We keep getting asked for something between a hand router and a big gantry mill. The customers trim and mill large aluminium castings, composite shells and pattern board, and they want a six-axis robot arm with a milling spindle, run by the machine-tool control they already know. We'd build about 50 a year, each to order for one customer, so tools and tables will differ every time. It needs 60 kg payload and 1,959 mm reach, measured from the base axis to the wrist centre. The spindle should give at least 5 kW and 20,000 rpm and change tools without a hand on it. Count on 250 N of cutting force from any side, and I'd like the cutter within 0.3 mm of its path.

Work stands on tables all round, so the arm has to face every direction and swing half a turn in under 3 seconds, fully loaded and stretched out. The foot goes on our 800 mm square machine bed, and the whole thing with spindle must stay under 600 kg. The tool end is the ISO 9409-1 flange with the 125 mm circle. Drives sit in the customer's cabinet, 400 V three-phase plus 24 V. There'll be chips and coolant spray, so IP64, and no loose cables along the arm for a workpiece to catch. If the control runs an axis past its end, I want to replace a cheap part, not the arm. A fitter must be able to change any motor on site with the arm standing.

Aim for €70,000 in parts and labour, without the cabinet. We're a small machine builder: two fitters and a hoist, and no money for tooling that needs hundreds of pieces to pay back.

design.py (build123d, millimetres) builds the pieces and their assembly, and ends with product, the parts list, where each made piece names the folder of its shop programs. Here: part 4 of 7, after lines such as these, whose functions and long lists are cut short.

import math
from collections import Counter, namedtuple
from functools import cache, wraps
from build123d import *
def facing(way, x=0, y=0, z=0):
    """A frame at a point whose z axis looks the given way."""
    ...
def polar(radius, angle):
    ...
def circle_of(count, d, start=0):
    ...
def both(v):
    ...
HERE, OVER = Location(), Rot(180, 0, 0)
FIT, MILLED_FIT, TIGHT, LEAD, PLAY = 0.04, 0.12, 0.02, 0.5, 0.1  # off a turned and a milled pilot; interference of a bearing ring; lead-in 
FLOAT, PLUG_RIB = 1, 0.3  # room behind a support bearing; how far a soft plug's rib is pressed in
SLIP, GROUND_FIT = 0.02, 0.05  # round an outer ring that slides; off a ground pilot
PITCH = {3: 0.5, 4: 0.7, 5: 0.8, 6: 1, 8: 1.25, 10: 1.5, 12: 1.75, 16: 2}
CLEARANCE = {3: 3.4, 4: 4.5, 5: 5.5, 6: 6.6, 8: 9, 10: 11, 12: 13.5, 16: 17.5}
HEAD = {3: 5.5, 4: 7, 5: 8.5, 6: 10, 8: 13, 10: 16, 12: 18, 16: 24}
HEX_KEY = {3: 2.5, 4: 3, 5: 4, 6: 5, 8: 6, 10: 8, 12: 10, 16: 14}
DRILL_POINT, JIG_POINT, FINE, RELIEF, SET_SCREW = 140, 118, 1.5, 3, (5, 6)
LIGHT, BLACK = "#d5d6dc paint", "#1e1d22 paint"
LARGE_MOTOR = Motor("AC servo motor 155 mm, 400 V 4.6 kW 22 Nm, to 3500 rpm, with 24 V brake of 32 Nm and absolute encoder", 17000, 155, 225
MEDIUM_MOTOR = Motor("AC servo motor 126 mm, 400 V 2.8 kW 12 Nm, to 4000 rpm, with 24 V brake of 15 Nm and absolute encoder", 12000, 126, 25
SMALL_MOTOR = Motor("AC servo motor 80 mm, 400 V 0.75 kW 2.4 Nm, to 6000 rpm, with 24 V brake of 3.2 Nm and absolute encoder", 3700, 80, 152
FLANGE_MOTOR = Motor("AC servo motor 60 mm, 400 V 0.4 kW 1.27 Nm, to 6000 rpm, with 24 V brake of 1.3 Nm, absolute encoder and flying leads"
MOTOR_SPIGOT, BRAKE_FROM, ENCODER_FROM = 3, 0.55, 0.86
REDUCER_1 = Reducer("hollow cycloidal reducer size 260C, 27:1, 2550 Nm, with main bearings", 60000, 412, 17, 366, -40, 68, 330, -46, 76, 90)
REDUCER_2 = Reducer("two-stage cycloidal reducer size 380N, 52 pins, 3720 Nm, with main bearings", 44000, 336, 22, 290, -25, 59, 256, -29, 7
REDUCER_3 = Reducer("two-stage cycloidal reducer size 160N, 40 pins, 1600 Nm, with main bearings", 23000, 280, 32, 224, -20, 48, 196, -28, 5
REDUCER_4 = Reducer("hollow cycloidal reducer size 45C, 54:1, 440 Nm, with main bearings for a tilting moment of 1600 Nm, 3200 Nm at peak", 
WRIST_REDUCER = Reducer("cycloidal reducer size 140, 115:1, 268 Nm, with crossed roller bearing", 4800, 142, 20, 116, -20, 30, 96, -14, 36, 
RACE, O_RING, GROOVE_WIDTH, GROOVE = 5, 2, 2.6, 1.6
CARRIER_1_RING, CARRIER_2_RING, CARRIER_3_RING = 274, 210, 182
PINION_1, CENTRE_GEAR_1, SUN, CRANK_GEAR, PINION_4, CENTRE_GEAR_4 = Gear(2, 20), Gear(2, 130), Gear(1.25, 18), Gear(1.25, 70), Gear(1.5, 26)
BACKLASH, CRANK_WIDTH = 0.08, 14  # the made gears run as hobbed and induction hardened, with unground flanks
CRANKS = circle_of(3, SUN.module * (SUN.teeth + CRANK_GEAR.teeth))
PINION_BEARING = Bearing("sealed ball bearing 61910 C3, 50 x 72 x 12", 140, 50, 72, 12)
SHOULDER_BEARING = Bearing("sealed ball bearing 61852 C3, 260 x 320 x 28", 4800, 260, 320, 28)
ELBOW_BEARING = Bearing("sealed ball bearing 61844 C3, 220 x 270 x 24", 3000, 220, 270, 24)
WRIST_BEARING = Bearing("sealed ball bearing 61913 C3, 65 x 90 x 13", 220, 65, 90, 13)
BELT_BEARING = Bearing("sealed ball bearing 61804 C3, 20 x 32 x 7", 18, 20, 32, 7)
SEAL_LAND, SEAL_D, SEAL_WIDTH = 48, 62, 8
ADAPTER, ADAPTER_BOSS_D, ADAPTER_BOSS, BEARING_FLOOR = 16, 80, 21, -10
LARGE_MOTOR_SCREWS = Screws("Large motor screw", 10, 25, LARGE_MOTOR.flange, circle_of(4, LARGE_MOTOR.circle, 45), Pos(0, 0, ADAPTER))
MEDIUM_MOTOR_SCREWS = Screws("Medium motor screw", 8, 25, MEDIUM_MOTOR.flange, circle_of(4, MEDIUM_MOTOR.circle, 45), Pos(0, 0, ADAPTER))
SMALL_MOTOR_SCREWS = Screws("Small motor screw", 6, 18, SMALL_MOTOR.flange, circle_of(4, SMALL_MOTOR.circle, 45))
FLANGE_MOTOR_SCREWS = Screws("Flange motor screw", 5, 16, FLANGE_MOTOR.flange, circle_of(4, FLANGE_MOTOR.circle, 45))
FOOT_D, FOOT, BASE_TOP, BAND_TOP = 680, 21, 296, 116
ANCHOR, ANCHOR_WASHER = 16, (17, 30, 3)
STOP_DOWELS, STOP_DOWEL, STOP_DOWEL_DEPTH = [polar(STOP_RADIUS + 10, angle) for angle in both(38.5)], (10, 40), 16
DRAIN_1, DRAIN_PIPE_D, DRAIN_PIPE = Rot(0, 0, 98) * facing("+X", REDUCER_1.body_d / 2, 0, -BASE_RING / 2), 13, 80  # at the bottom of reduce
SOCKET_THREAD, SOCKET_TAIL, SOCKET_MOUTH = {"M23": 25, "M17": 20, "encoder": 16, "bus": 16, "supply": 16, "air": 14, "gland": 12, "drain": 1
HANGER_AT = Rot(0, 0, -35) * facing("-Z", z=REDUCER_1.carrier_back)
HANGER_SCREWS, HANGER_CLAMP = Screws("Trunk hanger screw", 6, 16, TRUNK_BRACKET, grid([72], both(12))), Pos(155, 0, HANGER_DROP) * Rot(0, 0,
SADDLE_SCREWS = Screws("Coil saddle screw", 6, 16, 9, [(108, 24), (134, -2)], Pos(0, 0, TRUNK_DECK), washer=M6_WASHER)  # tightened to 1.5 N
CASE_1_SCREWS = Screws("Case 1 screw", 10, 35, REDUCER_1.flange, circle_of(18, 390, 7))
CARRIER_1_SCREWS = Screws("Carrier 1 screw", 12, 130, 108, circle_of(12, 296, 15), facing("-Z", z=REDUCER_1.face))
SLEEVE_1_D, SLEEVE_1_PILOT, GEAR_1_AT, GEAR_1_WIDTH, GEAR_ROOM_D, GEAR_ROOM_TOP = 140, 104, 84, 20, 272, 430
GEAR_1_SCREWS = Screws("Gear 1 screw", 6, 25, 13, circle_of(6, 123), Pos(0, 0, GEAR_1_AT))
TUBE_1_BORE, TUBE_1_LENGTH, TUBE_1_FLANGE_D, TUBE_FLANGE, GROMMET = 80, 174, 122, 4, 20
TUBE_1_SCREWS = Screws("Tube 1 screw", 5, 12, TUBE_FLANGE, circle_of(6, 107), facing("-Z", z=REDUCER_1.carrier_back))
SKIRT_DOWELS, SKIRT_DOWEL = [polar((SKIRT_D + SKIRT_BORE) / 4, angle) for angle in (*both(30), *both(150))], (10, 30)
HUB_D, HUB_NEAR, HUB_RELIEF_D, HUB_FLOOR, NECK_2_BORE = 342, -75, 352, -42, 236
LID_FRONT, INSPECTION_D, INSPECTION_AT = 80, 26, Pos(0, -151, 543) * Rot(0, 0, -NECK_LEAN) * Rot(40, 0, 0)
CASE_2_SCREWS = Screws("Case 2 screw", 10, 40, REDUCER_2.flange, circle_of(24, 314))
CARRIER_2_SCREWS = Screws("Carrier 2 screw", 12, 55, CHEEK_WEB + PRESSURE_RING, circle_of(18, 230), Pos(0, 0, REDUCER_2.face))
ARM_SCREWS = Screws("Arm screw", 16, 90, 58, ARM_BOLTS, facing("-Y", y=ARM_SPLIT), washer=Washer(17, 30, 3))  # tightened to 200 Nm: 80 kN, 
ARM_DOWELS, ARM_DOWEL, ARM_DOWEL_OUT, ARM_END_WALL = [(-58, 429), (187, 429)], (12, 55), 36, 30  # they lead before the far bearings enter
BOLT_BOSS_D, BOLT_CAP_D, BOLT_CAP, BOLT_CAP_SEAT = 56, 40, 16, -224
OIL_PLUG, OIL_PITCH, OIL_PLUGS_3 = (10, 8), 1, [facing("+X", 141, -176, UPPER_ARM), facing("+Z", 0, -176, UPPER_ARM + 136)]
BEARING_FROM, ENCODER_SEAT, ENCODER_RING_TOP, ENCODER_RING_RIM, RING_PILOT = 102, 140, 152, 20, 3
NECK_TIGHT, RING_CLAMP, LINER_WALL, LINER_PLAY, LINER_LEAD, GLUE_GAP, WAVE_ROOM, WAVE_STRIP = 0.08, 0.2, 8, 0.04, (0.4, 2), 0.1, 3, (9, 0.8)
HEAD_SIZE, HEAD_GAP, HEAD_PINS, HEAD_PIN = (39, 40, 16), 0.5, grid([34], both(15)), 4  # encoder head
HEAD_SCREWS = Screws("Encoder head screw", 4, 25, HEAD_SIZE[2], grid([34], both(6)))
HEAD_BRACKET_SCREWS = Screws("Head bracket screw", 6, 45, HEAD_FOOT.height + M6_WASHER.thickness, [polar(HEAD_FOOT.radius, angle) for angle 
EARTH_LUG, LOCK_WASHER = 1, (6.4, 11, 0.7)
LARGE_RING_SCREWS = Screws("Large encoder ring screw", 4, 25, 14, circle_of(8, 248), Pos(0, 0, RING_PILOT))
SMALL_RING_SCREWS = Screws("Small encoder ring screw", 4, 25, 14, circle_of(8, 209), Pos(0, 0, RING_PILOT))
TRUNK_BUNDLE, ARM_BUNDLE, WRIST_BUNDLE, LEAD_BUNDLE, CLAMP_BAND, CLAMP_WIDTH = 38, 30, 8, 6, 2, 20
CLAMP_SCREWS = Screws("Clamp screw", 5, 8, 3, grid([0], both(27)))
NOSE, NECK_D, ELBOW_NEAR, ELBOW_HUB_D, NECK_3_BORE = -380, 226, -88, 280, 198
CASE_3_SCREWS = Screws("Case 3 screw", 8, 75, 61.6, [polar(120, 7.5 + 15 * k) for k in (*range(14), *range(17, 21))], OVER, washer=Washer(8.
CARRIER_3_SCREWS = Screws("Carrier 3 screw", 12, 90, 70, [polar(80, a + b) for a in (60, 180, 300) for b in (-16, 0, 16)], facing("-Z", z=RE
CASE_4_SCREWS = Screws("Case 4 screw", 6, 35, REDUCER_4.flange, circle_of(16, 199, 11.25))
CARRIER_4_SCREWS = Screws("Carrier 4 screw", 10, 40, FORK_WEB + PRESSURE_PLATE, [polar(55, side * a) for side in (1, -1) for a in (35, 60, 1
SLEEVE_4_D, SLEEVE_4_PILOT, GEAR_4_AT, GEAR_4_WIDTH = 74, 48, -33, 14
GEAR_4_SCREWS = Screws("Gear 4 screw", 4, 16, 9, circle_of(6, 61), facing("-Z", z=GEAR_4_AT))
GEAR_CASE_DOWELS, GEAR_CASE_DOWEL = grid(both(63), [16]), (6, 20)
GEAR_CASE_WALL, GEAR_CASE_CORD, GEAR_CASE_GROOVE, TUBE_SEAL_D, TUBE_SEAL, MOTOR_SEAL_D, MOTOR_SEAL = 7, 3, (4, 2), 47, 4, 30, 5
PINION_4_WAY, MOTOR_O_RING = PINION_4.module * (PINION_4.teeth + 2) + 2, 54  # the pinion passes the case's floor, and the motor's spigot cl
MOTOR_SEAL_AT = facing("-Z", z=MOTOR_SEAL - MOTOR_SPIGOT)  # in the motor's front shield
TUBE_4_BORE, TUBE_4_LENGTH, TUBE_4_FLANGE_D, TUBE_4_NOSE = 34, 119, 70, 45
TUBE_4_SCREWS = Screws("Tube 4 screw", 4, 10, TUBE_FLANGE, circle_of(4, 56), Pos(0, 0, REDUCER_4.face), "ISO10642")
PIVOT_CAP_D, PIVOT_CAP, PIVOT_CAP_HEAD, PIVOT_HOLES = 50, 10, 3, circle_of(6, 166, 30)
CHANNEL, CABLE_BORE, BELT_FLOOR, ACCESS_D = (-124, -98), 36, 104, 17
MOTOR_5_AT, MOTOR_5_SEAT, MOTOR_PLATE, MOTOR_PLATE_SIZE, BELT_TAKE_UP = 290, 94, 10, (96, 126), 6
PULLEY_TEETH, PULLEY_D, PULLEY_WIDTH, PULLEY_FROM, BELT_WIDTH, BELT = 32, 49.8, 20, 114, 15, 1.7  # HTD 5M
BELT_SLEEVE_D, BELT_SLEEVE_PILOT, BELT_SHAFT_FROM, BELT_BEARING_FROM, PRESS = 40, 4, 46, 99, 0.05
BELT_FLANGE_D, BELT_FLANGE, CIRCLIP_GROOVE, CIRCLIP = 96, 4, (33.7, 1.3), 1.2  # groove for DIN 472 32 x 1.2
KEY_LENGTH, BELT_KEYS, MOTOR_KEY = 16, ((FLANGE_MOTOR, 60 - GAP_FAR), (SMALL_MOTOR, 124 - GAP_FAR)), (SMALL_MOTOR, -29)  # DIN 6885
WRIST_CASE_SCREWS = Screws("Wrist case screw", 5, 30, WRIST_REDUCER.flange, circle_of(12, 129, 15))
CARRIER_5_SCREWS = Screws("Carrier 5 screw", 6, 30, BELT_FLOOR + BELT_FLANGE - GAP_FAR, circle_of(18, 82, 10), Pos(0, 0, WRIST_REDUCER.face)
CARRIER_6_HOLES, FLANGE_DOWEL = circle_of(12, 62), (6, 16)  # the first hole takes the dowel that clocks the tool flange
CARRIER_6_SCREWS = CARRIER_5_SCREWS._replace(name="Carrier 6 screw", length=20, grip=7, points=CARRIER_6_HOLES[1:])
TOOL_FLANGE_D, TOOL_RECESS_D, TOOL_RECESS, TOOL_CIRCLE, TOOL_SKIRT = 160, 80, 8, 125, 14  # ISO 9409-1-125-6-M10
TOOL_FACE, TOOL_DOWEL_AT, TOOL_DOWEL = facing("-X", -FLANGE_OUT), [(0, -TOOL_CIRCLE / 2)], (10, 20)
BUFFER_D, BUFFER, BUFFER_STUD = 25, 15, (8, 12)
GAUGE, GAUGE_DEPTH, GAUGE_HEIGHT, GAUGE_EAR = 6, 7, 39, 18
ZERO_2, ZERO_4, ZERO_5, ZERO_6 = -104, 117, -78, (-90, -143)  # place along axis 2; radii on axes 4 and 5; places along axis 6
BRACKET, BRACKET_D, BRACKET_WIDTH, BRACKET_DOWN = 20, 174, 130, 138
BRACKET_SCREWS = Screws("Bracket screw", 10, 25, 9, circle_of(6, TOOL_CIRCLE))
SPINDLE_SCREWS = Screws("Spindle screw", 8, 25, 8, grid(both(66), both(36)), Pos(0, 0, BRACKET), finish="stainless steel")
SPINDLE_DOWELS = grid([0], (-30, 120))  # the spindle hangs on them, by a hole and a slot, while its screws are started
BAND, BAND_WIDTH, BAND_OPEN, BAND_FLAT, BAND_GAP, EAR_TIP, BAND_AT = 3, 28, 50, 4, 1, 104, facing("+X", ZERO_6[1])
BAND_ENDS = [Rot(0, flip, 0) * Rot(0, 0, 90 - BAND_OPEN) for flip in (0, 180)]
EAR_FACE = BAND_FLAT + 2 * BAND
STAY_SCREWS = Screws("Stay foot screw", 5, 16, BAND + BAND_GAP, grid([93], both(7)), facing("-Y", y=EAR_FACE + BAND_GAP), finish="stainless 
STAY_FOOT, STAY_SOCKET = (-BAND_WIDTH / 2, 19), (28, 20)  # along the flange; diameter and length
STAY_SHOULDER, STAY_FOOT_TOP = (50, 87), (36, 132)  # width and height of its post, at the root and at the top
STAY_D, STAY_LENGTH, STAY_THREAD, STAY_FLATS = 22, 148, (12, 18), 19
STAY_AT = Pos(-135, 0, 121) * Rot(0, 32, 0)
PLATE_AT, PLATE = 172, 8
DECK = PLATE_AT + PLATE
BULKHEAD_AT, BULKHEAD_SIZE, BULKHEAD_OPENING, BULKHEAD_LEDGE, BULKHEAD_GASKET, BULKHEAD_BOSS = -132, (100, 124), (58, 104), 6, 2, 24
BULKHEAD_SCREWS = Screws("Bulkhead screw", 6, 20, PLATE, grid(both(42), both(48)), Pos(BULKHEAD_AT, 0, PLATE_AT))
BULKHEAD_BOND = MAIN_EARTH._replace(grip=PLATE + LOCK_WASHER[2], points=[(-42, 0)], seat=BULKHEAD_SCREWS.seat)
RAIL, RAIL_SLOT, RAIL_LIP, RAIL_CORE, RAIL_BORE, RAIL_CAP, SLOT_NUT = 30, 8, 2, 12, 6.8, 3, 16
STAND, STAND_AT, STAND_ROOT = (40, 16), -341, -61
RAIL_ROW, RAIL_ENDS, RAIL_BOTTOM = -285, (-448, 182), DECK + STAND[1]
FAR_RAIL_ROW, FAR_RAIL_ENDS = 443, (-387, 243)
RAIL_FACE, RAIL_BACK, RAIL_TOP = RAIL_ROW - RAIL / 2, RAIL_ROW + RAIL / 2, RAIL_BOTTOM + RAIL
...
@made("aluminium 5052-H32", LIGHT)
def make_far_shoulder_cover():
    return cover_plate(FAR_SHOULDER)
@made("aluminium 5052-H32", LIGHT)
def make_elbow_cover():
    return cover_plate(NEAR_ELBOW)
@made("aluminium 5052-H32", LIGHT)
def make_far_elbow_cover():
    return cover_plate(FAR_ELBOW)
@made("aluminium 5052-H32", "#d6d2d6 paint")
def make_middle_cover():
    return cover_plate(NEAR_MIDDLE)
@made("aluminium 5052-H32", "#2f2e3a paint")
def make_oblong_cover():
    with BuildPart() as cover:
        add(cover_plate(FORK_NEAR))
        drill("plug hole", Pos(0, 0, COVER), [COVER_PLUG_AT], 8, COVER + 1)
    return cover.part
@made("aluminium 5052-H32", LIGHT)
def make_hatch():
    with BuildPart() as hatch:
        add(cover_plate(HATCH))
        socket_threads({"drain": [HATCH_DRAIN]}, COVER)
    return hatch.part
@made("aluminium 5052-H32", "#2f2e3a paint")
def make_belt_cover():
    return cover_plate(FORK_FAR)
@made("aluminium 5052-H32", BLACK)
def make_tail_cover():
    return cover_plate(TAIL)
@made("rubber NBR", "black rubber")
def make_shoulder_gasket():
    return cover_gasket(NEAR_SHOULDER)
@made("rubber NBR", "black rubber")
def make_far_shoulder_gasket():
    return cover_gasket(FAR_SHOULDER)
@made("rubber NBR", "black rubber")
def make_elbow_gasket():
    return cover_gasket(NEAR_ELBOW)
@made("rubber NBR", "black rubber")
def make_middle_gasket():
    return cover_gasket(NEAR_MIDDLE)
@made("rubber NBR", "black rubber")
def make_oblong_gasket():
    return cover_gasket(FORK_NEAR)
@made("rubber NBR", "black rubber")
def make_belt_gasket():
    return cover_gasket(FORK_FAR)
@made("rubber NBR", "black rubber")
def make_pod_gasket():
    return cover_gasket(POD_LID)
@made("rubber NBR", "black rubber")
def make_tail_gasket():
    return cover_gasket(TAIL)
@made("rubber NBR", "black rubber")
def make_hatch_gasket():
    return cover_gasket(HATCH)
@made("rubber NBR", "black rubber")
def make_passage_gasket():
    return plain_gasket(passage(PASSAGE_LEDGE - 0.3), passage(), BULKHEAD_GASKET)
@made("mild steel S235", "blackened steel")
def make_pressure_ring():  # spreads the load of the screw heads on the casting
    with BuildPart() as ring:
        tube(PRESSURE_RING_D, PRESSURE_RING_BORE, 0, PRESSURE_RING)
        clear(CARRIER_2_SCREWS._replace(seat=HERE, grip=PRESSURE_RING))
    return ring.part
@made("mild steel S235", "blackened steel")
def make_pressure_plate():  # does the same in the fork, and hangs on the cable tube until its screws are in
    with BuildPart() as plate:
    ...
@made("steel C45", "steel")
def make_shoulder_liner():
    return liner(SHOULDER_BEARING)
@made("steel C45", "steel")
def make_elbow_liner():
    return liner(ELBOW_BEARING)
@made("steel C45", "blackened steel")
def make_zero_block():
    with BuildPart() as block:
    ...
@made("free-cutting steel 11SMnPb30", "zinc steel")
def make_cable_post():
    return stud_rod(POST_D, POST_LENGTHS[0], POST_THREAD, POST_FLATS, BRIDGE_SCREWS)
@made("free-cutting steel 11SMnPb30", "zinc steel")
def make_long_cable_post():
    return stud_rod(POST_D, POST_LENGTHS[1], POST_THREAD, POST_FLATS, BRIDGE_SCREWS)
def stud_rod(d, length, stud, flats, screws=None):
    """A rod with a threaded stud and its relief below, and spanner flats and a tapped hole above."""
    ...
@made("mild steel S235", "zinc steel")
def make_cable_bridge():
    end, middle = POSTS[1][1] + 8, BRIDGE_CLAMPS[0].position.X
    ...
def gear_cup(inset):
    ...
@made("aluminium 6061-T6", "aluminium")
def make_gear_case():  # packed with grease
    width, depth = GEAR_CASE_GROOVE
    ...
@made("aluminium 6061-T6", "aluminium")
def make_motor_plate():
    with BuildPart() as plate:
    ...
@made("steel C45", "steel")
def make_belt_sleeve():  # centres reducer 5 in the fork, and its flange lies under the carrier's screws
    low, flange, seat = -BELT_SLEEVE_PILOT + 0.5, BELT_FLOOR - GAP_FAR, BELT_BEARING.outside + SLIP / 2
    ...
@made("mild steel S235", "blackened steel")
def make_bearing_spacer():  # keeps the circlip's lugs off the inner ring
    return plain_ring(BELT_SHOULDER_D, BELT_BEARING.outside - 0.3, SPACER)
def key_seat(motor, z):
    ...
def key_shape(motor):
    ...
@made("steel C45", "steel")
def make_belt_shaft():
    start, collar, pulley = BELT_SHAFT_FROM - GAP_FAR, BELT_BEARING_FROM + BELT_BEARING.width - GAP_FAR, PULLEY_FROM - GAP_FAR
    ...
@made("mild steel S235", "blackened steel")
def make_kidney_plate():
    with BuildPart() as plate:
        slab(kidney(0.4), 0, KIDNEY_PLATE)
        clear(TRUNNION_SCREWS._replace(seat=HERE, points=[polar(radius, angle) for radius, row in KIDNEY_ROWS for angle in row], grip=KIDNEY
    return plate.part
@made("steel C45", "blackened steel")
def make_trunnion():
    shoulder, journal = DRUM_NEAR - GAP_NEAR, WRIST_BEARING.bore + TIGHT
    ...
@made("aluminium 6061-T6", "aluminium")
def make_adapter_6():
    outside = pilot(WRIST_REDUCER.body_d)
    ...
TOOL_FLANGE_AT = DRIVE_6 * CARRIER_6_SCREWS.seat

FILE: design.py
@made("steel C45", "blackened steel")
def make_tool_flange():
    front = TOOL_FLANGE_AT.inverse() * TOOL_FACE
    top, skirt, band = round(front.position.Z), WRIST_REDUCER.flange_d + 2, round((TOOL_FLANGE_AT.inverse() * BAND_AT).position.Z)
    seat, shoulder = TOOL_FLANGE_D - 2 * BAND, band + BAND_WIDTH / 2
    with BuildPart() as flange:
        turn([(0, 0), (WRIST_REDUCER.carrier_d, 0), (WRIST_REDUCER.carrier_d, -4, LEAD), (skirt, -4), (skirt, -TOOL_SKIRT, LEAD), (seat, -TOOL_SKIRT, LEAD), (seat, shoulder), (TOOL_FLANGE_D, shoulder), (TOOL_FLANGE_D, top, LEAD),
              (TOOL_RECESS_D, top, LEAD), (TOOL_RECESS_D, top - TOOL_RECESS), (TOOL_RECESS_D - 5, top - TOOL_RECESS), (TOOL_RECESS_D - 5, CARRIER_6_SCREWS.grip), (0, CARRIER_6_SCREWS.grip)])
        clear(CARRIER_6_SCREWS._replace(seat=HERE))
        tap(BRACKET_SCREWS, front, top + 4)
        drill("dowel", front, TOOL_DOWEL_AT, TOOL_DOWEL[0], TOOL_DOWEL[1] / 2 + 1, "ream")
        drill("carrier dowel", Pos(0, 0, CARRIER_6_SCREWS.grip), CARRIER_6_HOLES[:1], FLANGE_DOWEL[0], CARRIER_6_SCREWS.grip + 1, "ream")
        drill("gauge hole", TOOL_FLANGE_AT.inverse() * facing("+Y", ZERO_6[1], TOOL_FLANGE_D / 2), [(0, 0)], GAUGE, GAUGE_DEPTH, "ream", angle=JIG_POINT)
    return flange.part


@made("aluminium 6061-T6", "#2a2a30 paint")
def make_spindle_bracket():
    with BuildPart() as bracket:
        with BuildSketch():
            with BuildLine():
                x, y = polar(BRACKET_D / 2, 10)
                ThreePointArc((-x, y), (0, -BRACKET_D / 2), (x, y))
                Polyline((x, y), (BRACKET_WIDTH / 2, BRACKET_DOWN), (-BRACKET_WIDTH / 2, BRACKET_DOWN), (-x, y))
            make_face()
        extrude(amount=BRACKET, dir=(0, 0, 1))
        tube(TOOL_RECESS_D + 4, 0, 2 - TOOL_RECESS, 0)
        spigot("pilot", OVER, TOOL_RECESS_D - MILLED_FIT, TOOL_RECESS_D + 6, TOOL_RECESS - 2)
        clear(BRACKET_SCREWS, top=BRACKET)
        tap(SPINDLE_SCREWS, through=BRACKET)
        drill("dowel", Pos(0, 0, BRACKET), TOOL_DOWEL_AT, TOOL_DOWEL[0], BRACKET + 1, "ream")
        drill("spindle dowel", SPINDLE_SCREWS.seat, SPINDLE_DOWELS, TOOL_DOWEL[0], TOOL_DOWEL[1] / 2 + 1, "ream")
    return bracket.part


@made("stainless steel 304", "stainless steel")
def make_flange_band():
    outer, bend = TOOL_FLANGE_D / 2, TOOL_FLANGE_D / 2 + BAND
    ear = outline([(outer - BAND, 0), (outer, 0), (outer, EAR_FACE - BAND, BAND), (EAR_TIP, EAR_FACE - BAND), (EAR_TIP, EAR_FACE), (outer - BAND, EAR_FACE, 2 * BAND)])
    with BuildPart() as band:
        with BuildSketch():
            Circle(outer)
            Circle(outer - BAND, mode=Mode.SUBTRACT)
            add(outline([(0, 0), *[polar(2 * bend, 90 + angle) for angle in both(BAND_OPEN)]]), mode=Mode.SUBTRACT)
        extrude(amount=BAND_WIDTH / 2, both=True)
        for at in BAND_ENDS:
            slab(ear, *both(BAND_WIDTH / 2), at)
            slab(discs(CLEARANCE[STAY_SCREWS.size], STAY_SCREWS.points), 0, STAY_SCREWS.grip, at * STAY_SCREWS.seat, Mode.SUBTRACT)
        tube(2 * GAUGE, 0, 0, bend, facing("+X"), Mode.SUBTRACT)  # over the gauge hole
    return band.part


STAY_SEAT = BAND_AT.inverse() * STAY_AT


def stay_foot_plan():
    """A saddle with a post, low enough at its sides to enter the fork."""
    (width, top), (root, shoulder) = STAY_FOOT_TOP, STAY_SHOULDER
    ear = [tuple((BAND_ENDS[0] * Pos(radius, EAR_FACE + BAND_GAP)).position)[:2] for radius in (TOOL_RECESS_D / 2, EAR_TIP)]
    half = [(*ear[0], 2), (*ear[1], 2), (ear[1][0] - 12, shoulder, 10), (root / 2, shoulder, 9), (width / 2, top, 2)]
    return outline([(side * x, y, r) for side in (1, -1) for x, y, r in half[::side]]) - discs(TOOL_FLANGE_D - 2 * BAND)


@made("aluminium 6061-T6", BLACK)
def make_stay_foot():
    (width, top), (socket_d, socket) = STAY_FOOT_TOP, STAY_SOCKET
    with BuildPart() as foot:
        slab(stay_foot_plan(), *STAY_FOOT)
        face("stay seat", STAY_SEAT, 2 * width + 10, socket)
        spigot("stay socket", STAY_SEAT * Pos(0, 0, -socket), socket_d, top, socket, 2 * LEAD)
        thread("stay", STAY_SEAT, [(0, 0)], STAY_THREAD[0], STAY_THREAD[1] + 3)
        for at in BAND_ENDS:
            tap(STAY_SCREWS, at, angle=JIG_POINT)
    return foot.part


@made("alloy steel 42CrMo4", "blackened steel")
def make_hose_stay():
    return stud_rod(STAY_D, STAY_LENGTH, STAY_THREAD, STAY_FLATS)


# ================================================================ made pieces of the dress pack
PLATE_SEAT, DECK_AT = Pos(0, 0, PLATE_AT), Pos(0, 0, DECK)


def carrier_plan():
    (length, width), end = CARRIER_FOOT, FAR_RAIL_ROW - RAIL
    return outline([(CARRIER_FRONT, RAIL_FACE, 4), (CARRIER_BACK, RAIL_FACE, 4), (CARRIER_BACK, end - width, 25), (CARRIER_FRONT + length, end - width, 4), (CARRIER_FRONT + length, end, 4), (CARRIER_FRONT, end, 4)])

@made("aluminium 6061-T6", "#6f6e75 paint")
def make_dress_carrier():
    own, lap = DECK_AT.inverse(), RAIL - STAND[1]
    with BuildPart() as carrier:
        slab(carrier_plan(), 0, RAIL)
        pocket("rail seat", own * RAIL_SCREWS.seat, rounded(CARRIER_WIDTH + 30, RAIL + 12, 11, CARRIER_AT, RAIL_ROW - 6), lap)
        for y in CARRIER_TIES:
            pocket("tie slot", Pos(0, 0, -1), rounded(*TIE_SLOT, 5.5, CARRIER_BACK - 10, y), RAIL + 1)
        clear(CARRIER_SCREWS, own, RAIL)
        tap(RAIL_SCREWS._replace(points=RAIL_SCREWS.points[1:]), own, STAND[1])
        tap(FAR_RAIL_SCREWS, own, CARRIER_FOOT[1], JIG_POINT)
    return carrier.part


@made("aluminium 5052-H32", BLACK)
def make_bulkhead_plate():
    own = PLATE_SEAT.inverse()
    with BuildPart() as plate:
        slab(rounded(*BULKHEAD_SIZE, 8, BULKHEAD_AT), 0, PLATE)
        clear(BULKHEAD_SCREWS, own)
        clear(BULKHEAD_BOND._replace(grip=PLATE), own)
        socket_threads(BULKHEAD_HOLES, PLATE)
    return plate.part


@made("rubber NBR", "black rubber")
def make_bulkhead_gasket():
    return plain_gasket(bulkhead_opening(BULKHEAD_LEDGE - 0.3), bulkhead_opening(), BULKHEAD_GASKET)


@made("aluminium 6061-T6", BLACK)
def make_rail_stand():
    own, inner = DECK_AT.inverse(), STAND_ROOT + 14
    with BuildPart() as stand:
        slab(rounded(STAND[0], inner - RAIL_FACE, 3, STAND_AT, (inner + RAIL_FACE) / 2), 0, STAND[1])
        clear(STAND_FOOT_SCREW, own, STAND[1])
        tap(RAIL_SCREWS._replace(points=RAIL_SCREWS.points[:1]), own, STAND[1])
        tap(STAND_SCREWS, own, angle=JIG_POINT)
    return stand.part


# ================================================================ standard parts
def hexagon(across_flats):
    with BuildSketch() as sketch:
        RegularPolygon(across_flats / 2, 6, major_radius=False)
    return sketch.sketch


@cache
def make_screw(name, kind, size, length, finish):
    shank = [(0, -length), (size - 1, -length), (size, 0.5 - length)]
    head, top, key, depth = {
        "ISO4762": ([(size, 0), (HEAD[size], 0), (HEAD[size], 0.9 * size), (HEAD[size] - 0.2 * size, size), (0, size)], size, HEX_KEY[size], 0.55 * size),
        "ISO7380": ([(size, 0), (1.75 * size, 0), (1.75 * size, 0.1 * size), (1.2 * size, 0.55 * size, 0.4 * size), (0, 0.55 * size)], 0.55 * size, round(1.25 * size) / 2, 0.35 * size),
        "ISO10642": ([(size, -0.62 * size), (2.24 * size, 0), (0, 0)], 0, round(1.25 * size) / 2, 0.44 * size)}[kind]
    with BuildPart() as screw:
        spin(shank + head)
        slab(hexagon(key), top - depth, top, mode=Mode.SUBTRACT)
    PIECES[name] = {"bought": f"{kind} M{size}x{length}", "finish": finish}
    screw.part.label = name
    return screw.part


def fitted(screws, *frames):
    """The screws of a set, in their places on each frame."""
    screw = make_screw(screws.name, screws.kind, screws.size, screws.length, screws.finish)
    return [frame * screws.seat * Pos(x, y, screws.grip) * screw for frame in frames for x, y in screws.points]


def washer_seats(screws, frame):
    return [frame * screws.seat * Pos(x, y, screws.grip - screws.washer.thickness) for x, y in screws.points]


@listed(bought="ISO4026 M5x6")
def make_set_screw():
    size, length = SET_SCREW
    with BuildPart() as screw:
        spin([(0, -length), (size - 1.2, -length), (size, 0.6 - length), (size, 0), (0, 0)])
        slab(hexagon(size / 2), -2.3, 0, mode=Mode.SUBTRACT)
    return screw.part


def on_shaft(d, z):
    return facing("+Y", 0, (d - FIT) / 2 + SET_SCREW[1], z)


def plain_ring(inside, outside, height):
    with BuildPart() as ring:
        tube(outside, inside, 0, height)
    return ring.part


def revolved(profile):
    with BuildPart() as body:
        spin(profile)
    return body.part


def dowel(d, length):
    return revolved([(0, 0), (0.8 * d, 0), (d, 0.1 * d), (d, length - 0.1 * d), (0.8 * d, length), (0, length)])


@listed(bought="ISO7089 M16")
def make_anchor_washer():
    return plain_ring(*ANCHOR_WASHER)


@bought("hardened washer ISO 7089, size 16, 300 HV", 11, "blackened steel")
def make_arm_washer():
    return plain_ring(*ARM_SCREWS.washer)


@bought("hardened washer ISO 7092, size 8, 300 HV", 1.5, "blackened steel")
def make_case_3_washer():
    return plain_ring(*CASE_3_SCREWS.washer)


@listed(bought="ISO7089 M6")
def make_head_bracket_washer():
    return plain_ring(*HEAD_BRACKET_SCREWS.washer)


@listed(bought="ISO7089 M6")
def make_coil_saddle_washer():
    return plain_ring(*SADDLE_SCREWS.washer)


@bought("socket head floor anchor, size 16, class 8.8", 120, "zinc steel")
def make_anchor():
    with BuildPart() as anchor:
        tube(ANCHOR, 0, -FOOT - ANCHOR_WASHER[2], 0)  # it goes on into the machine bed, and is drawn down to the floor
        spin([(0, 0), (HEAD[ANCHOR], 0), (HEAD[ANCHOR], ANCHOR, 1.5), (0, ANCHOR)])
        slab(hexagon(HEX_KEY[ANCHOR]), ANCHOR / 2, ANCHOR, mode=Mode.SUBTRACT)
    return anchor.part


@bought("serrated lock washer DIN 6798 A 6.4", 0.3, "zinc steel", "spring steel")
def make_earth_lock_washer():
    return plain_ring(*LOCK_WASHER)


@listed(bought="ISO2338 12x55")
def make_arm_dowel():
    return dowel(*ARM_DOWEL)


@listed(bought="ISO2338 10x20")
def make_tool_dowel():
    return dowel(*TOOL_DOWEL)


@listed(bought="ISO2338 10x20")
def make_spindle_dowel():
    return dowel(*TOOL_DOWEL)


@listed(bought="ISO2338 6x16")
def make_flange_dowel():
    return dowel(*FLANGE_DOWEL)


@listed(bought="ISO2338 10x30")
def make_notched_ring_dowel():
    return dowel(*SKIRT_DOWEL)


@bought("hardened dowel with draw thread ISO 8735 10 x 40", 22, "steel", "bearing steel 100Cr6")
def make_stop_dowel():
    return dowel(*STOP_DOWEL)


def wave_spring(bearing, waves):
    width, thick = WAVE_STRIP
    rise, outside = WAVE_ROOM + 0.2 - thick, bearing.outside / 2 - LEAD
    rims = [Edge.make_spline([Vector(*polar(radius, 90 * k / waves), rise * (0, 0.5, 1, 0.5)[k % 4]) for k in range(4 * waves)], periodic=True) for radius in (outside, outside - width)]
    with BuildPart() as spring:
        add(Solid.extrude(Face.make_surface_from_curves(*rims), (0, 0, thick)))
    return spring.part


@bought("wave spring washer 319 x 301 x 0.8, 16 waves, 5 high when free, 2 kN at 3", 55, "steel", "spring steel", flexible=True)
def make_shoulder_wave_spring():
    return wave_spring(SHOULDER_BEARING, 16)


@bought("wave spring washer 269 x 251 x 0.8, 14 waves, 5 high when free, 2 kN at 3", 46, "steel", "spring steel", flexible=True)
def make_elbow_wave_spring():
    return wave_spring(ELBOW_BEARING, 14)


@bought("circlip for bores DIN 472 32 x 1.2", 2, "blackened steel", "spring steel", flexible=True)
def make_circlip():
    with BuildPart() as clip:
        with BuildSketch():
            Circle(CIRCLIP_GROOVE[0] / 2)
            Circle(CIRCLIP_GROOVE[0] / 2 - 3, mode=Mode.SUBTRACT)
            add(outline([(0, 0), polar(30, -22), polar(30, 22)]), mode=Mode.SUBTRACT)
            with Locations(polar(13.4, -32), polar(13.4, 32)):
                Circle(2.4)
                Circle(1.25, mode=Mode.SUBTRACT)
        extrude(amount=CIRCLIP, dir=(0, 0, 1))
    return clip.part


@bought("dowel with draw thread ISO 8735 6 x 20", 4, "steel")
def make_gear_case_dowel():
    return dowel(*GEAR_CASE_DOWEL)


def parallel_key(motor):
    with BuildPart() as key:
        slab(key_shape(motor), 0, motor.key[0])
    return key.part


@bought("parallel key DIN 6885 A 5 x 5 x 16", 3, "steel")
def make_input_key():
    return parallel_key(FLANGE_MOTOR)


@bought("parallel key DIN 6885 A 6 x 6 x 16", 4, "steel")
def make_pulley_key():
    return parallel_key(SMALL_MOTOR)


@bought("parallel key DIN 6885 A 6 x 6 x 16", 4, "steel")
def make_motor_key():
    return parallel_key(SMALL_MOTOR)


def bearing_ring(bearing, outer):
    step, play, width = (bearing.outside - bearing.bore) / 3, PLAY * outer, bearing.width
    low, high, seat = bearing.bore + step + play, bearing.bore + 2 * step + play, bearing.outside if outer else bearing.bore
    with BuildPart() as ring:
        turn([(seat, 0, LEAD), (low, 0), (low, (width / 2 - play) / 2), (high, (width / 2 - play) / 2), (high, (1.5 * width + play) / 2), (low, (1.5 * width + play) / 2), (low, width), (seat, width, LEAD)])
    return ring.part


def part_of(unit, share, finish="steel"):
    return bought(unit.name, share * unit.grams, finish)


@part_of(PINION_BEARING, 0.5)
def make_pinion_bearing_inner():
    return bearing_ring(PINION_BEARING, False)


@part_of(PINION_BEARING, 0.5)
def make_pinion_bearing_outer():
    return bearing_ring(PINION_BEARING, True)


@part_of(SHOULDER_BEARING, 0.5)
def make_shoulder_bearing_inner():
    return bearing_ring(SHOULDER_BEARING, False)


@part_of(SHOULDER_BEARING, 0.5)
def make_shoulder_bearing_outer():
    return bearing_ring(SHOULDER_BEARING, True)


@part_of(ELBOW_BEARING, 0.5)
def make_elbow_bearing_inner():
    return bearing_ring(ELBOW_BEARING, False)


@part_of(ELBOW_BEARING, 0.5)
def make_elbow_bearing_outer():
    return bearing_ring(ELBOW_BEARING, True)


@part_of(WRIST_BEARING, 0.5)
def make_wrist_bearing_inner():
    return bearing_ring(WRIST_BEARING, False)


@part_of(WRIST_BEARING, 0.5)
def make_wrist_bearing_outer():
    return bearing_ring(WRIST_BEARING, True)


@part_of(BELT_BEARING, 0.5)
def make_belt_bearing_inner():
    return bearing_ring(BELT_BEARING, False)


@part_of(BELT_BEARING, 0.5)
def make_belt_bearing_outer():
    return bearing_ring(BELT_BEARING, True)


def lip_seal(shaft, outside, width):
    """Its back is at z = 0; the open side looks along +z, at the lubricant."""
    lip, step = shaft - 0.3, width / 8
    return revolved([(lip + 3 * step, 0), (outside, 0), (outside, 7.5 * step), (outside - 4 * step, 7.5 * step), (outside - 4 * step, 2 * step), (lip + 6 * step, 2 * step), (lip + 4 * step, 6 * step), (lip, 5 * step)])


@bought("radial shaft seal 48 x 62 x 8, FKM", 20, "brown rubber", "rubber FKM")
def make_shaft_seal():
    return lip_seal(SEAL_LAND, SEAL_D, SEAL_WIDTH)


@bought("radial shaft seal 40 x 47 x 4, NBR", 4, "black rubber", "rubber NBR")
def make_tube_seal():
    return lip_seal(REDUCER_4.bore, TUBE_SEAL_D, TUBE_SEAL)


@bought("radial shaft seal 19 x 30 x 5, FKM", 4, "brown rubber", "rubber FKM")
def make_motor_seal():
    return lip_seal(SMALL_MOTOR.shaft, MOTOR_SEAL_D, MOTOR_SEAL)


@bought("O-ring 114 x 3, NBR", 3, "black rubber", "rubber NBR")
def make_gear_case_o_ring():  # as it lies in its groove
    path = gear_cup(GEAR_CASE_WALL / 2).wire()
    with BuildPart() as ring:
        with BuildSketch(Plane(path @ 0, z_dir=path % 0)):
            Circle(GEAR_CASE_CORD / 2)
        sweep(path=path)
    return ring.part


def o_ring(inside, cord=O_RING):
    with BuildPart() as ring:
        Torus((inside + cord) / 2, cord / 2)
    return ring.part


def face_groove(inside, at):
    """For an O-ring, in a face that looks along the frame's z."""
    tube(inside + 2 * GROOVE_WIDTH, inside, -GROOVE, 0, at, Mode.SUBTRACT)


O_RING_AT, IN_GROOVE = Pos(0, 0, GROOVE / 2), Pos(0, 0, -GROOVE / 2)


@listed(bought=f"ORING {REDUCER_1.body_d}x2")
def make_reducer_1_o_ring():
    return o_ring(REDUCER_1.body_d)


@listed(bought=f"ORING {REDUCER_2.body_d}x2")
def make_reducer_2_o_ring():
    return o_ring(REDUCER_2.body_d)


@listed(bought=f"ORING {REDUCER_3.body_d}x2")
def make_reducer_3_o_ring():
    return o_ring(REDUCER_3.body_d)


@listed(bought=f"ORING {REDUCER_4.body_d}x2")
def make_reducer_4_o_ring():
    return o_ring(REDUCER_4.body_d)


@listed(bought=f"ORING {WRIST_REDUCER.body_d}x2")
def make_wrist_reducer_o_ring():
    return o_ring(WRIST_REDUCER.body_d)


@listed(bought=f"ORING {CARRIER_1_RING}x2")
def make_carrier_1_o_ring():
    return o_ring(CARRIER_1_RING)


@listed(bought=f"ORING {CARRIER_2_RING}x2")
def make_carrier_2_o_ring():
    return o_ring(CARRIER_2_RING)


@listed(bought=f"ORING {CARRIER_3_RING}x2")
def make_carrier_3_o_ring():
    return o_ring(CARRIER_3_RING)


@listed(bought=f"ORING {REDUCER_1.bore}x2")
def make_tube_1_o_ring():
    return o_ring(REDUCER_1.bore)


@listed(bought=f"ORING {REDUCER_4.bore}x2")
def make_tube_4_o_ring():
    return o_ring(REDUCER_4.bore)


@listed(bought=f"ORING {ADAPTER_BOSS_D}x2")
def make_adapter_o_ring():
    return o_ring(ADAPTER_BOSS_D)


@listed(bought=f"ORING {MOTOR_O_RING}x{GEAR_CASE_CORD}")
def make_motor_o_ring():
    return o_ring(MOTOR_O_RING, GEAR_CASE_CORD)


# ================================================================ servo motors
def motor_section(motor):
    with BuildSketch() as sketch:
        add(motor_square(motor))
        for x, y in circle_of(4, motor.circle + 2 * motor.screw, 45):
            add(rounded(3.4 * motor.screw, 3.4 * motor.screw, motor.screw, x, y), mode=Mode.SUBTRACT)
    return sketch.sketch


def rotor_profile(motor, play):
    shaft, drum, brake, encoder = motor.shaft - FIT + play, 0.52 * motor.side + 10 * play, BRAKE_FROM * motor.length, ENCODER_FROM * motor.length
    return [(0, -motor.shaft_length), (shaft - 2, -motor.shaft_length), (shaft, 1 - motor.shaft_length), (shaft, motor.flange + 8 - play), (drum, motor.flange + 8 - play), (drum, brake - 10 + play), (shaft, brake - 10 + play),
            (shaft, brake + 12 - play), (1.3 * drum, brake + 12 - play), (1.3 * drum, brake + 18 + play), (shaft, brake + 18 + play), (shaft, encoder + 8 + play), (0, encoder + 8 + play)]


def motor_socket(motor):
    """The mouth of the one-cable socket, looking out."""
    return facing(motor.socket_way, *motor.socket)


def motor_part(motor, z0, z1, screws=None):
    """Stator (with flange and screw holes), brake or encoder: one length of the motor's housing."""
    with BuildPart() as part:
        if z1 < 1:
            slab(motor_section(motor), z0 * motor.length, z1 * motor.length)
        else:
            spin([(0, z0 * motor.length), (0.86 * motor.side, z0 * motor.length), (0.82 * motor.side, motor.length, 5), (0, motor.length)])
        if screws:
            slab(motor_square(motor), 0, motor.flange)
            tube(motor.spigot - FIT, 0, -MOTOR_SPIGOT, 0)
            clear(screws._replace(seat=HERE))
        if z0 < point(motor_socket(motor), z=-10)[2] / motor.length < z1:
            tube(motor.socket_d, 0, -10, 0, motor_socket(motor))
            foot = motor.socket[0] - 0.38 * motor.side
            slab(rounded(foot + motor.socket_d / 2, motor.socket_d, 4, motor.socket_d / 4 - foot / 2), -26, -8, motor_socket(motor))
        spin(rotor_profile(motor, PLAY), mode=Mode.SUBTRACT)
    return part.part


def rotor(motor, loose_key=None):
    width, height = motor.key
    with BuildPart() as part:
        spin(rotor_profile(motor, 0))
        if loose_key:
            slab(key_shape(motor), 0, width, key_seat(*loose_key), Mode.SUBTRACT)
        else:
            slab(oblong(3 + width / 2 - motor.shaft_length, -14 - width / 2, (width - FIT) / 2), 0, motor.shaft / 2 + height, facing("+X") * Rot(0, 0, 90))
    return part.part


@part_of(LARGE_MOTOR, 0.56, BLACK)
def make_large_motor_stator():
    return motor_part(LARGE_MOTOR, 0, BRAKE_FROM, LARGE_MOTOR_SCREWS)


@part_of(LARGE_MOTOR, 0.24)
def make_large_motor_rotor():
    return rotor(LARGE_MOTOR)


@part_of(LARGE_MOTOR, 0.16, "dark grey paint")
def make_large_motor_brake():
    return motor_part(LARGE_MOTOR, BRAKE_FROM, ENCODER_FROM)


@part_of(LARGE_MOTOR, 0.04, BLACK)
def make_large_motor_encoder():
    return motor_part(LARGE_MOTOR, ENCODER_FROM, 1)


@part_of(MEDIUM_MOTOR, 0.56, BLACK)
def make_medium_motor_stator():
    return motor_part(MEDIUM_MOTOR, 0, BRAKE_FROM, MEDIUM_MOTOR_SCREWS)


@part_of(MEDIUM_MOTOR, 0.24)
def make_medium_motor_rotor():
    return rotor(MEDIUM_MOTOR)


@part_of(MEDIUM_MOTOR, 0.16, "dark grey paint")
def make_medium_motor_brake():
    return motor_part(MEDIUM_MOTOR, BRAKE_FROM, ENCODER_FROM)


@part_of(MEDIUM_MOTOR, 0.04, BLACK)
def make_medium_motor_encoder():
    return motor_part(MEDIUM_MOTOR, ENCODER_FROM, 1)


@part_of(SMALL_MOTOR, 0.56, BLACK)
def make_small_motor_stator():
    """Its front shield has a seat for a shaft seal: motor 4 has one, and motor 5 runs dry without."""
    with BuildPart() as stator:
        add(motor_part(SMALL_MOTOR, 0, BRAKE_FROM, SMALL_MOTOR_SCREWS))
        bore("seal seat", MOTOR_SEAL_AT, MOTOR_SEAL_D, MOTOR_SEAL, lead=LEAD)
    return stator.part


@part_of(SMALL_MOTOR, 0.24)
def make_small_motor_rotor():
    return rotor(SMALL_MOTOR, MOTOR_KEY)  # the key goes in after the shaft has passed its seal


@part_of(SMALL_MOTOR, 0.16, "dark grey paint")
def make_small_motor_brake():
    return motor_part(SMALL_MOTOR, BRAKE_FROM, ENCODER_FROM)


@part_of(SMALL_MOTOR, 0.04, BLACK)
def make_small_motor_encoder():
    return motor_part(SMALL_MOTOR, ENCODER_FROM, 1)


@part_of(FLANGE_MOTOR, 0.56, BLACK)
def make_flange_motor_stator():
    return motor_part(FLANGE_MOTOR, 0, BRAKE_FROM, FLANGE_MOTOR_SCREWS)


@part_of(FLANGE_MOTOR, 0.24)
def make_flange_motor_rotor():
    return rotor(FLANGE_MOTOR)


@part_of(FLANGE_MOTOR, 0.16, "dark grey paint")
def make_flange_motor_brake():
    return motor_part(FLANGE_MOTOR, BRAKE_FROM, ENCODER_FROM)


@part_of(FLANGE_MOTOR, 0.04, BLACK)
def make_flange_motor_encoder():
    return motor_part(FLANGE_MOTOR, ENCODER_FROM, 1)


def carrier_profile(reducer, play):
    d, low, high = pilot(reducer.carrier_d) + play, max(reducer.back, reducer.carrier_back) + 8 - play / 2, reducer.front - 8 + play / 2
    return [(0, reducer.carrier_back - 10 * play), (d, reducer.carrier_back - 10 * play), (d, low), (d + 2 * RACE, low), (d + 2 * RACE, high), (d, high), (d, reducer.face - 1), (d - 2, reducer.face), (0, reducer.face)]


def input_profile(d, z0, z1, collar, play):
    """A shaft that is captive in the carrier."""
    return [(0, z0 - play), (d + play, z0 - play), (d + play, collar - play), (d + 8 + play, collar - play), (d + 8 + play, collar + 12 + play), (d + play, collar + 12 + play), (d + play, z1 + play), (0, z1 + play)]


SLEEVE_1, SLEEVE_4 = (SLEEVE_1_D, -20, GEAR_1_AT, 20), (SLEEVE_4_D, GEAR_4_AT, 8, -14)
CRANKSHAFT, WRIST_INPUT = (24, -72, 2, -45), (WRIST_REDUCER.bore, WRIST_REDUCER.back, 20, -4)
CRANKS_2 = [Pos(x, y, REDUCER_2.face) * Rot(0, 0, 180 / CRANK_GEAR.teeth + 120 * k) for k, (x, y) in enumerate(CRANKS)]
CRANKS_3 = [Pos(x, y, REDUCER_3.carrier_back) * Rot(0, 0, 180 / CRANK_GEAR.teeth + 120 * k) * OVER for k, (x, y) in enumerate(CRANKS)]
MESH_1 = Rot(0, 0, 180 / CENTRE_GEAR_1.teeth)
RING_1 = facing("-Z", z=REDUCER_1.carrier_back)


def case_body(reducer):
    tube(pilot(reducer.body_d), 0, reducer.back, reducer.front)
    spin([(0, 0), (reducer.flange_d, 0), (reducer.flange_d, reducer.flange - 1), (reducer.flange_d - 2, reducer.flange), (0, reducer.flange)])
    tube(reducer.body_d + 2 * GROOVE_WIDTH, pilot(reducer.body_d), 0, GROOVE, mode=Mode.SUBTRACT)
    spin(carrier_profile(reducer, PLAY), mode=Mode.SUBTRACT)


def carrier_body(reducer):
    spin(carrier_profile(reducer, 0))
    spin([(0, reducer.carrier_back), (reducer.bore + 2, reducer.carrier_back), (reducer.bore, reducer.carrier_back + 1), (reducer.bore, reducer.face - 1), (reducer.bore + 2, reducer.face), (0, reducer.face)], mode=Mode.SUBTRACT)

@part_of(REDUCER_1, 0.3, "blackened steel")
def make_reducer_1_case():
    with BuildPart() as case:
        case_body(REDUCER_1)
        clear(CASE_1_SCREWS)
        thread("drain", DRAIN_1, [(0, 0)], OIL_PLUG[0], 12, OIL_PITCH)
    return case.part


@part_of(REDUCER_1, 0.62)
def make_reducer_1_carrier():
    with BuildPart() as carrier:
        carrier_body(REDUCER_1)
        spin(input_profile(*SLEEVE_1, PLAY), mode=Mode.SUBTRACT)
        clear(CARRIER_1_SCREWS, top=REDUCER_1.face - REDUCER_1.carrier_back)
        tap(TUBE_1_SCREWS)
        tap(HANGER_SCREWS, HANGER_AT)
        face_groove(CARRIER_1_RING, Pos(0, 0, REDUCER_1.face))
        face_groove(REDUCER_1.bore, TUBE_1_SCREWS.seat)
        spin([(NECK_3_BORE, 0), (ELBOW_BEARING.bore + TIGHT, 0), (ELBOW_BEARING.bore + TIGHT, RING_PILOT - LEAD), (ELBOW_BEARING.bore - 2 * LEAD, RING_PILOT), (NECK_3_BORE, RING_PILOT)], RING_1)
        tap(SMALL_RING_SCREWS, RING_1)
    return carrier.part


@part_of(REDUCER_1, 0.08)
def make_reducer_1_input():
    with BuildPart() as sleeve:
        spin(input_profile(*SLEEVE_1, 0))
        tube(SLEEVE_1_PILOT - FIT, 0, GEAR_1_AT, GEAR_1_AT + 6)
        tube(REDUCER_1.bore + 4, 0, -100, 100, mode=Mode.SUBTRACT)
        tap(GEAR_1_SCREWS)
    return sleeve.part


@part_of(REDUCER_2, 0.34, "blackened steel")
def make_reducer_2_case():
    with BuildPart() as case:
        case_body(REDUCER_2)
        clear(CASE_2_SCREWS)
    return case.part


@part_of(REDUCER_2, 0.6)
def make_reducer_2_carrier():
    with BuildPart() as carrier:
        carrier_body(REDUCER_2)
        for place in CRANKS_2:
            spin(input_profile(*CRANKSHAFT, PLAY), place, Mode.SUBTRACT)
        tap(CARRIER_2_SCREWS)
        face_groove(CARRIER_2_RING, CARRIER_2_SCREWS.seat)
    return carrier.part


def crank_with_gear():
    with BuildPart() as crank:
        spin(input_profile(*CRANKSHAFT, 0))
        slab(toothed(CRANK_GEAR), CRANKSHAFT[2], CRANKSHAFT[2] + CRANK_WIDTH)
    return crank.part


@part_of(REDUCER_2, 0.02)
def make_reducer_2_crank():
    return crank_with_gear()


@part_of(REDUCER_3, 0.36, "blackened steel")
def make_reducer_3_case():
    with BuildPart() as case:
        case_body(REDUCER_3)
        tap(CASE_3_SCREWS)
    return case.part


@part_of(REDUCER_3, 0.52)
def make_reducer_3_carrier():
    with BuildPart() as carrier:
        carrier_body(REDUCER_3)
        for place in CRANKS_3:
            spin(input_profile(*CRANKSHAFT, PLAY), place, Mode.SUBTRACT)
        clear(CARRIER_3_SCREWS, top=REDUCER_3.face - REDUCER_3.carrier_back)
        face_groove(CARRIER_3_RING, Pos(0, 0, REDUCER_3.face))
    return carrier.part


@part_of(REDUCER_3, 0.04)
def make_reducer_3_crank():
    return crank_with_gear()


@part_of(REDUCER_4, 0.46, "blackened steel")
def make_reducer_4_case():
    with BuildPart() as case:
        case_body(REDUCER_4)
        spin(input_profile(*SLEEVE_4, PLAY), mode=Mode.SUBTRACT)
        clear(CASE_4_SCREWS)
    return case.part


@part_of(REDUCER_4, 0.44)
def make_reducer_4_carrier():
    with BuildPart() as carrier:
        carrier_body(REDUCER_4)
        spin(input_profile(*SLEEVE_4, PLAY), mode=Mode.SUBTRACT)
        tap(CARRIER_4_SCREWS)
        tap(TUBE_4_SCREWS)
        face_groove(REDUCER_4.bore, TUBE_4_SCREWS.seat)
    return carrier.part


@part_of(REDUCER_4, 0.1)
def make_reducer_4_input():
    with BuildPart() as sleeve:
        spin(input_profile(*SLEEVE_4, 0))
        tube(SLEEVE_4_PILOT - FIT, 0, GEAR_4_AT - 4, GEAR_4_AT)
        tube(REDUCER_4.bore + 2, 0, -100, 100, mode=Mode.SUBTRACT)
        tap(GEAR_4_SCREWS)
    return sleeve.part


@part_of(WRIST_REDUCER, 0.46)
def make_wrist_reducer_case():
    with BuildPart() as case:
        case_body(WRIST_REDUCER)
        spin(input_profile(*WRIST_INPUT, PLAY), mode=Mode.SUBTRACT)
        clear(WRIST_CASE_SCREWS)
    return case.part


@part_of(WRIST_REDUCER, 0.5)
def make_wrist_reducer_carrier():
    with BuildPart() as carrier:
        carrier_body(WRIST_REDUCER)
        spin(input_profile(*WRIST_INPUT, PLAY), mode=Mode.SUBTRACT)
        tube(BELT_SLEEVE_D, 0, WRIST_REDUCER.face - BELT_SLEEVE_PILOT, WRIST_REDUCER.face, mode=Mode.SUBTRACT)
        tap(CARRIER_5_SCREWS)
        tap(CARRIER_6_SCREWS)
        drill("dowel", CARRIER_6_SCREWS.seat, CARRIER_6_HOLES[:1], FLANGE_DOWEL[0] + SLIP, FLANGE_DOWEL[1] - CARRIER_6_SCREWS.grip + 1, "ream")
    return carrier.part


@part_of(WRIST_REDUCER, 0.04)
def make_wrist_reducer_input():
    with BuildPart() as shaft:
        spin(input_profile(*WRIST_INPUT, 0))
        tube(FLANGE_MOTOR.shaft, 0, -50, 50, mode=Mode.SUBTRACT)
        keyway(FLANGE_MOTOR, -50, 50)
    return shaft.part


# ================================================================ belt, encoders, sockets and clamps
@bought("timing pulley HTD 32-5M-15, bore 19 with keyway", 110, "aluminium", "aluminium 6061-T6")
def make_pulley():
    rim = (PULLEY_WIDTH - BELT_WIDTH) / 2 - 1
    with BuildPart() as pulley:
        tube(PULLEY_D, SMALL_MOTOR.shaft, 0, PULLEY_WIDTH)
        slab(discs(3.2, circle_of(PULLEY_TEETH, PULLEY_D - 1)), 0, PULLEY_WIDTH, mode=Mode.SUBTRACT)
        for z in (0, PULLEY_WIDTH - rim):
            tube(PULLEY_D + 5, SMALL_MOTOR.shaft, z, z + rim)
        keyway(SMALL_MOTOR, 0, PULLEY_WIDTH)
        set_screw_hole(PULLEY_D, PULLEY_WIDTH / 2, SMALL_MOTOR.shaft)
    return pulley.part


@bought("timing belt HTD 740-5M-15", 45, "black rubber", "rubber CR")
def make_belt():
    with BuildPart() as belt:
        with BuildSketch():
            add(oblong(0, MOTOR_5_AT, PULLEY_D / 2 + BELT))
            add(oblong(0, MOTOR_5_AT, PULLEY_D / 2), mode=Mode.SUBTRACT)
        extrude(amount=BELT_WIDTH / 2, both=True)
    return belt.part


def encoder_ring(bearing, inside, screws):
    """Its collar is a press fit on the bearing's seat, and its screws draw it against the inner ring."""
    height = ENCODER_RING_TOP - BEARING_FROM - bearing.width
    with BuildPart() as ring:
        spin([(inside, RING_PILOT + RING_CLAMP), (bearing.bore, RING_PILOT + RING_CLAMP), (bearing.bore, 0), (bearing.bore + 14, 0), (bearing.bore + 14, 2), (bearing.bore + ENCODER_RING_RIM, 2), (bearing.bore + ENCODER_RING_RIM, height), (inside, height)])
        clear(screws, top=height)
    return ring.part


@bought("secondary encoder scale ring with centring collar, 280 mm", 2700, "stainless steel", "stainless steel 420")
def make_large_encoder_ring():
    return encoder_ring(SHOULDER_BEARING, NECK_2_BORE, LARGE_RING_SCREWS)


@bought("secondary encoder scale ring with centring collar, 240 mm", 2600, "stainless steel", "stainless steel 420")
def make_small_encoder_ring():
    return encoder_ring(ELBOW_BEARING, NECK_3_BORE, SMALL_RING_SCREWS)


@bought("absolute encoder read head, 5 V 0.2 A, with two locating pins and socket", 60, "#2f6db5 paint", "aluminium 6061-T6")
def make_encoder_head():
    with BuildPart() as head:
        slab(rounded(*HEAD_SIZE[:2], 5, HEAD_SIZE[0] / 2), 0, HEAD_SIZE[2])
        slab(discs(HEAD_PIN - SLIP, HEAD_PINS), -HEAD_PIN, 0)
        clear(HEAD_SCREWS)
    return head.part


def panel_socket(size, mouth_d):
    d = SOCKET_THREAD[size]
    with BuildPart() as socket:
        turn([(0, -SOCKET_TAIL), (d - 3, -SOCKET_TAIL, 1), (d - 3, -PLATE), (d, -PLATE), (d, 0), (mouth_d, 0), (mouth_d, SOCKET_MOUTH), (mouth_d - 3, SOCKET_MOUTH), (mouth_d - 3, SOCKET_MOUTH - 6), (0, SOCKET_MOUTH - 6)], [(d, 0, -PLATE, FINE)])
        slab(hexagon(d + 3), 0, 4)
    return socket.part


@bought("M23 panel receptacle, 630 V 28 A, with coding insert, M25 x 1.5", 85, "nickel", "brass C360")
def make_power_socket():
    return panel_socket("M23", 23)


@bought("M17 panel receptacle, 630 V 14 A, with coding insert, M20 x 1.5", 50, "nickel", "brass C360")
def make_small_power_socket():
    return panel_socket("M17", 17)


@bought("M12 panel receptacle, 8 pins, A-coded, M16 x 1.5", 25, "nickel", "brass C360")
def make_signal_socket():
    return panel_socket("encoder", 12)


@bought("M12 panel receptacle, 4 pins, D-coded, M16 x 1.5", 25, "nickel", "brass C360")
def make_bus_socket():
    return panel_socket("bus", 12)


@bought("M12 power panel receptacle, L-coded, M16 x 1.5", 25, "nickel", "brass C360")
def make_supply_socket():
    return panel_socket("supply", 12)


@bought("push-in bulkhead union for 6 mm hose, M14 x 1.5", 22, "nickel", "brass C360")
def make_hose_union():
    return panel_socket("air", 11)


def screwed_bush(d, inside, height):
    with BuildPart() as bush:
        turn([(inside, -PLATE), (d, -PLATE, LEAD), (d, 0), (d + 2, 0), (d + 2, height, 1), (inside, height)], [(d, 0, -PLATE, FINE)])
        slab(hexagon(d + 3) - discs(d), 0, 3)
    return bush.part


@bought("gland IP68 for 6 mm hose, M12 x 1.5", 12, "nickel", "brass C360")
def make_hose_gland():
    return screwed_bush(SOCKET_THREAD["gland"], 6, SOCKET_MOUTH)


@bought("one-way enclosure drain IP66, M12 x 1.5", 3, "black plastic", "PA6")
def make_drain_valve():
    return screwed_bush(SOCKET_THREAD["drain"], 8, 5)


def saddle_clamp(bundle):
    with BuildPart() as clamp:
        slab(rounded(CLAMP_WIDTH, 2 * CLAMP_SCREWS.points[1][1] + 12, 3), 0, CLAMP_SCREWS.grip)
        centre = facing("+X", z=bundle / 2 + CLAMP_BAND + 0.5)
        tube(bundle + 2 * CLAMP_BAND, 0, *both(CLAMP_WIDTH / 2), centre)
        tube(bundle, 0, *both(CLAMP_WIDTH / 2), centre, Mode.SUBTRACT)
        clear(CLAMP_SCREWS)
    return clamp.part


@bought(f"cushioned cable clamp {TRUNK_BUNDLE} mm", 45, "zinc steel", "steel DC01")
def make_trunk_clamp():
    return saddle_clamp(TRUNK_BUNDLE)


@bought(f"cushioned cable clamp {ARM_BUNDLE} mm", 40, "zinc steel", "steel DC01")
def make_arm_clamp():
    return saddle_clamp(ARM_BUNDLE)


@bought(f"split cable grommet {TUBE_1_BORE} x {TRUNK_BUNDLE}", 95, "black rubber", "rubber NBR")
def make_trunk_grommet():
    return plain_ring(TRUNK_BUNDLE, TUBE_1_BORE + 0.4, GROMMET)


@bought(f"split cable grommet {TUBE_4_BORE} x {WRIST_BUNDLE}", 18, "black rubber", "rubber NBR")
def make_wrist_grommet():
    return plain_ring(WRIST_BUNDLE, TUBE_4_BORE + 0.4, GROMMET)


@bought(f"split cable grommet {CABLE_BORE + 4} x {LEAD_BUNDLE}", 26, "black rubber", "rubber NBR")
def make_trunnion_grommet():
    return plain_ring(LEAD_BUNDLE, CABLE_BORE + 4.4, GROMMET)


# ================================================================ plugs and small fittings
def ribbed_plug(hole, length, head_d, head):
    """A soft hollow stem with two ribs, under a head."""
    stem, rib, inside = hole - 0.4, hole + 2 * PLUG_RIB, max(hole - 6, 3)
    ribs = [(d, (step - 7) * length / 7) for d, step in ((stem, 1), (rib, 2), (rib, 3), (stem, 3), (stem, 4), (rib, 5), (rib, 6), (stem, 6))]
    return revolved([(0, 0), (inside, 0), (inside, -length), (stem, -length), *ribs, (stem, 0), (head_d, 0), (head_d, head, 1), (0, head)])


@bought("ribbed cover plug 32, head 40", 22, "black rubber", "rubber NBR")
def make_bolt_cap():
    return ribbed_plug(counterbore(ARM_SCREWS), 10, BOLT_CAP_D, BOLT_CAP)


@bought("ribbed sealing cap 50 x 10", 16, "#2c3340 plastic", "rubber NBR")
def make_pivot_cap():
    return ribbed_plug(PIVOT_CAP_D, PIVOT_CAP - PIVOT_CAP_HEAD, PIVOT_CAP_D, PIVOT_CAP_HEAD)


@bought("ribbed protective plug 8", 1, "#f2e01c plastic", "rubber NBR")
def make_yellow_plug():
    return ribbed_plug(8, 7, 12, 1.5)


@bought("ribbed cover plug 8, head 16", 1, "black rubber", "rubber NBR")
def make_cover_plug():
    return ribbed_plug(8, 7, 16, 3)


@bought("ribbed cover plug 26, head 32", 4, "#d5d6dc plastic", "rubber NBR")
def make_inspection_cap():
    return ribbed_plug(INSPECTION_D, 7, INSPECTION_D + 6, 2)


@bought("ribbed sealing plug 17", 2, "#d5d6dc plastic", "rubber NBR")
def make_access_plug():
    return ribbed_plug(ACCESS_D, 7, ACCESS_D + 4, 1.5)


@bought("membrane vent plug IP67, M8", 8, "#e8c51a plastic")
def make_vent_plug():
    with BuildPart() as plug:
        turn([(0, -8), (8, -8), (8, 0), (14, 0), (14, 12, 2), (0, 12)], [(8, 0, -8, PITCH[8])])
        slab(hexagon(19), 0, 4)
    return plug.part


@bought("polyurethane buffer 25 x 15, 92 Shore A, with M8 stud", 20, "#9c1a1e plastic", "TPU")
def make_buffer():
    size, length = BUFFER_STUD
    with BuildPart() as buffer:
        turn([(0, -length), (size, -length, LEAD), (size, 0), (BUFFER_D, 0), (BUFFER_D, BUFFER, 1), (0, BUFFER)], [(size, 0, -length, PITCH[size])])
    return buffer.part
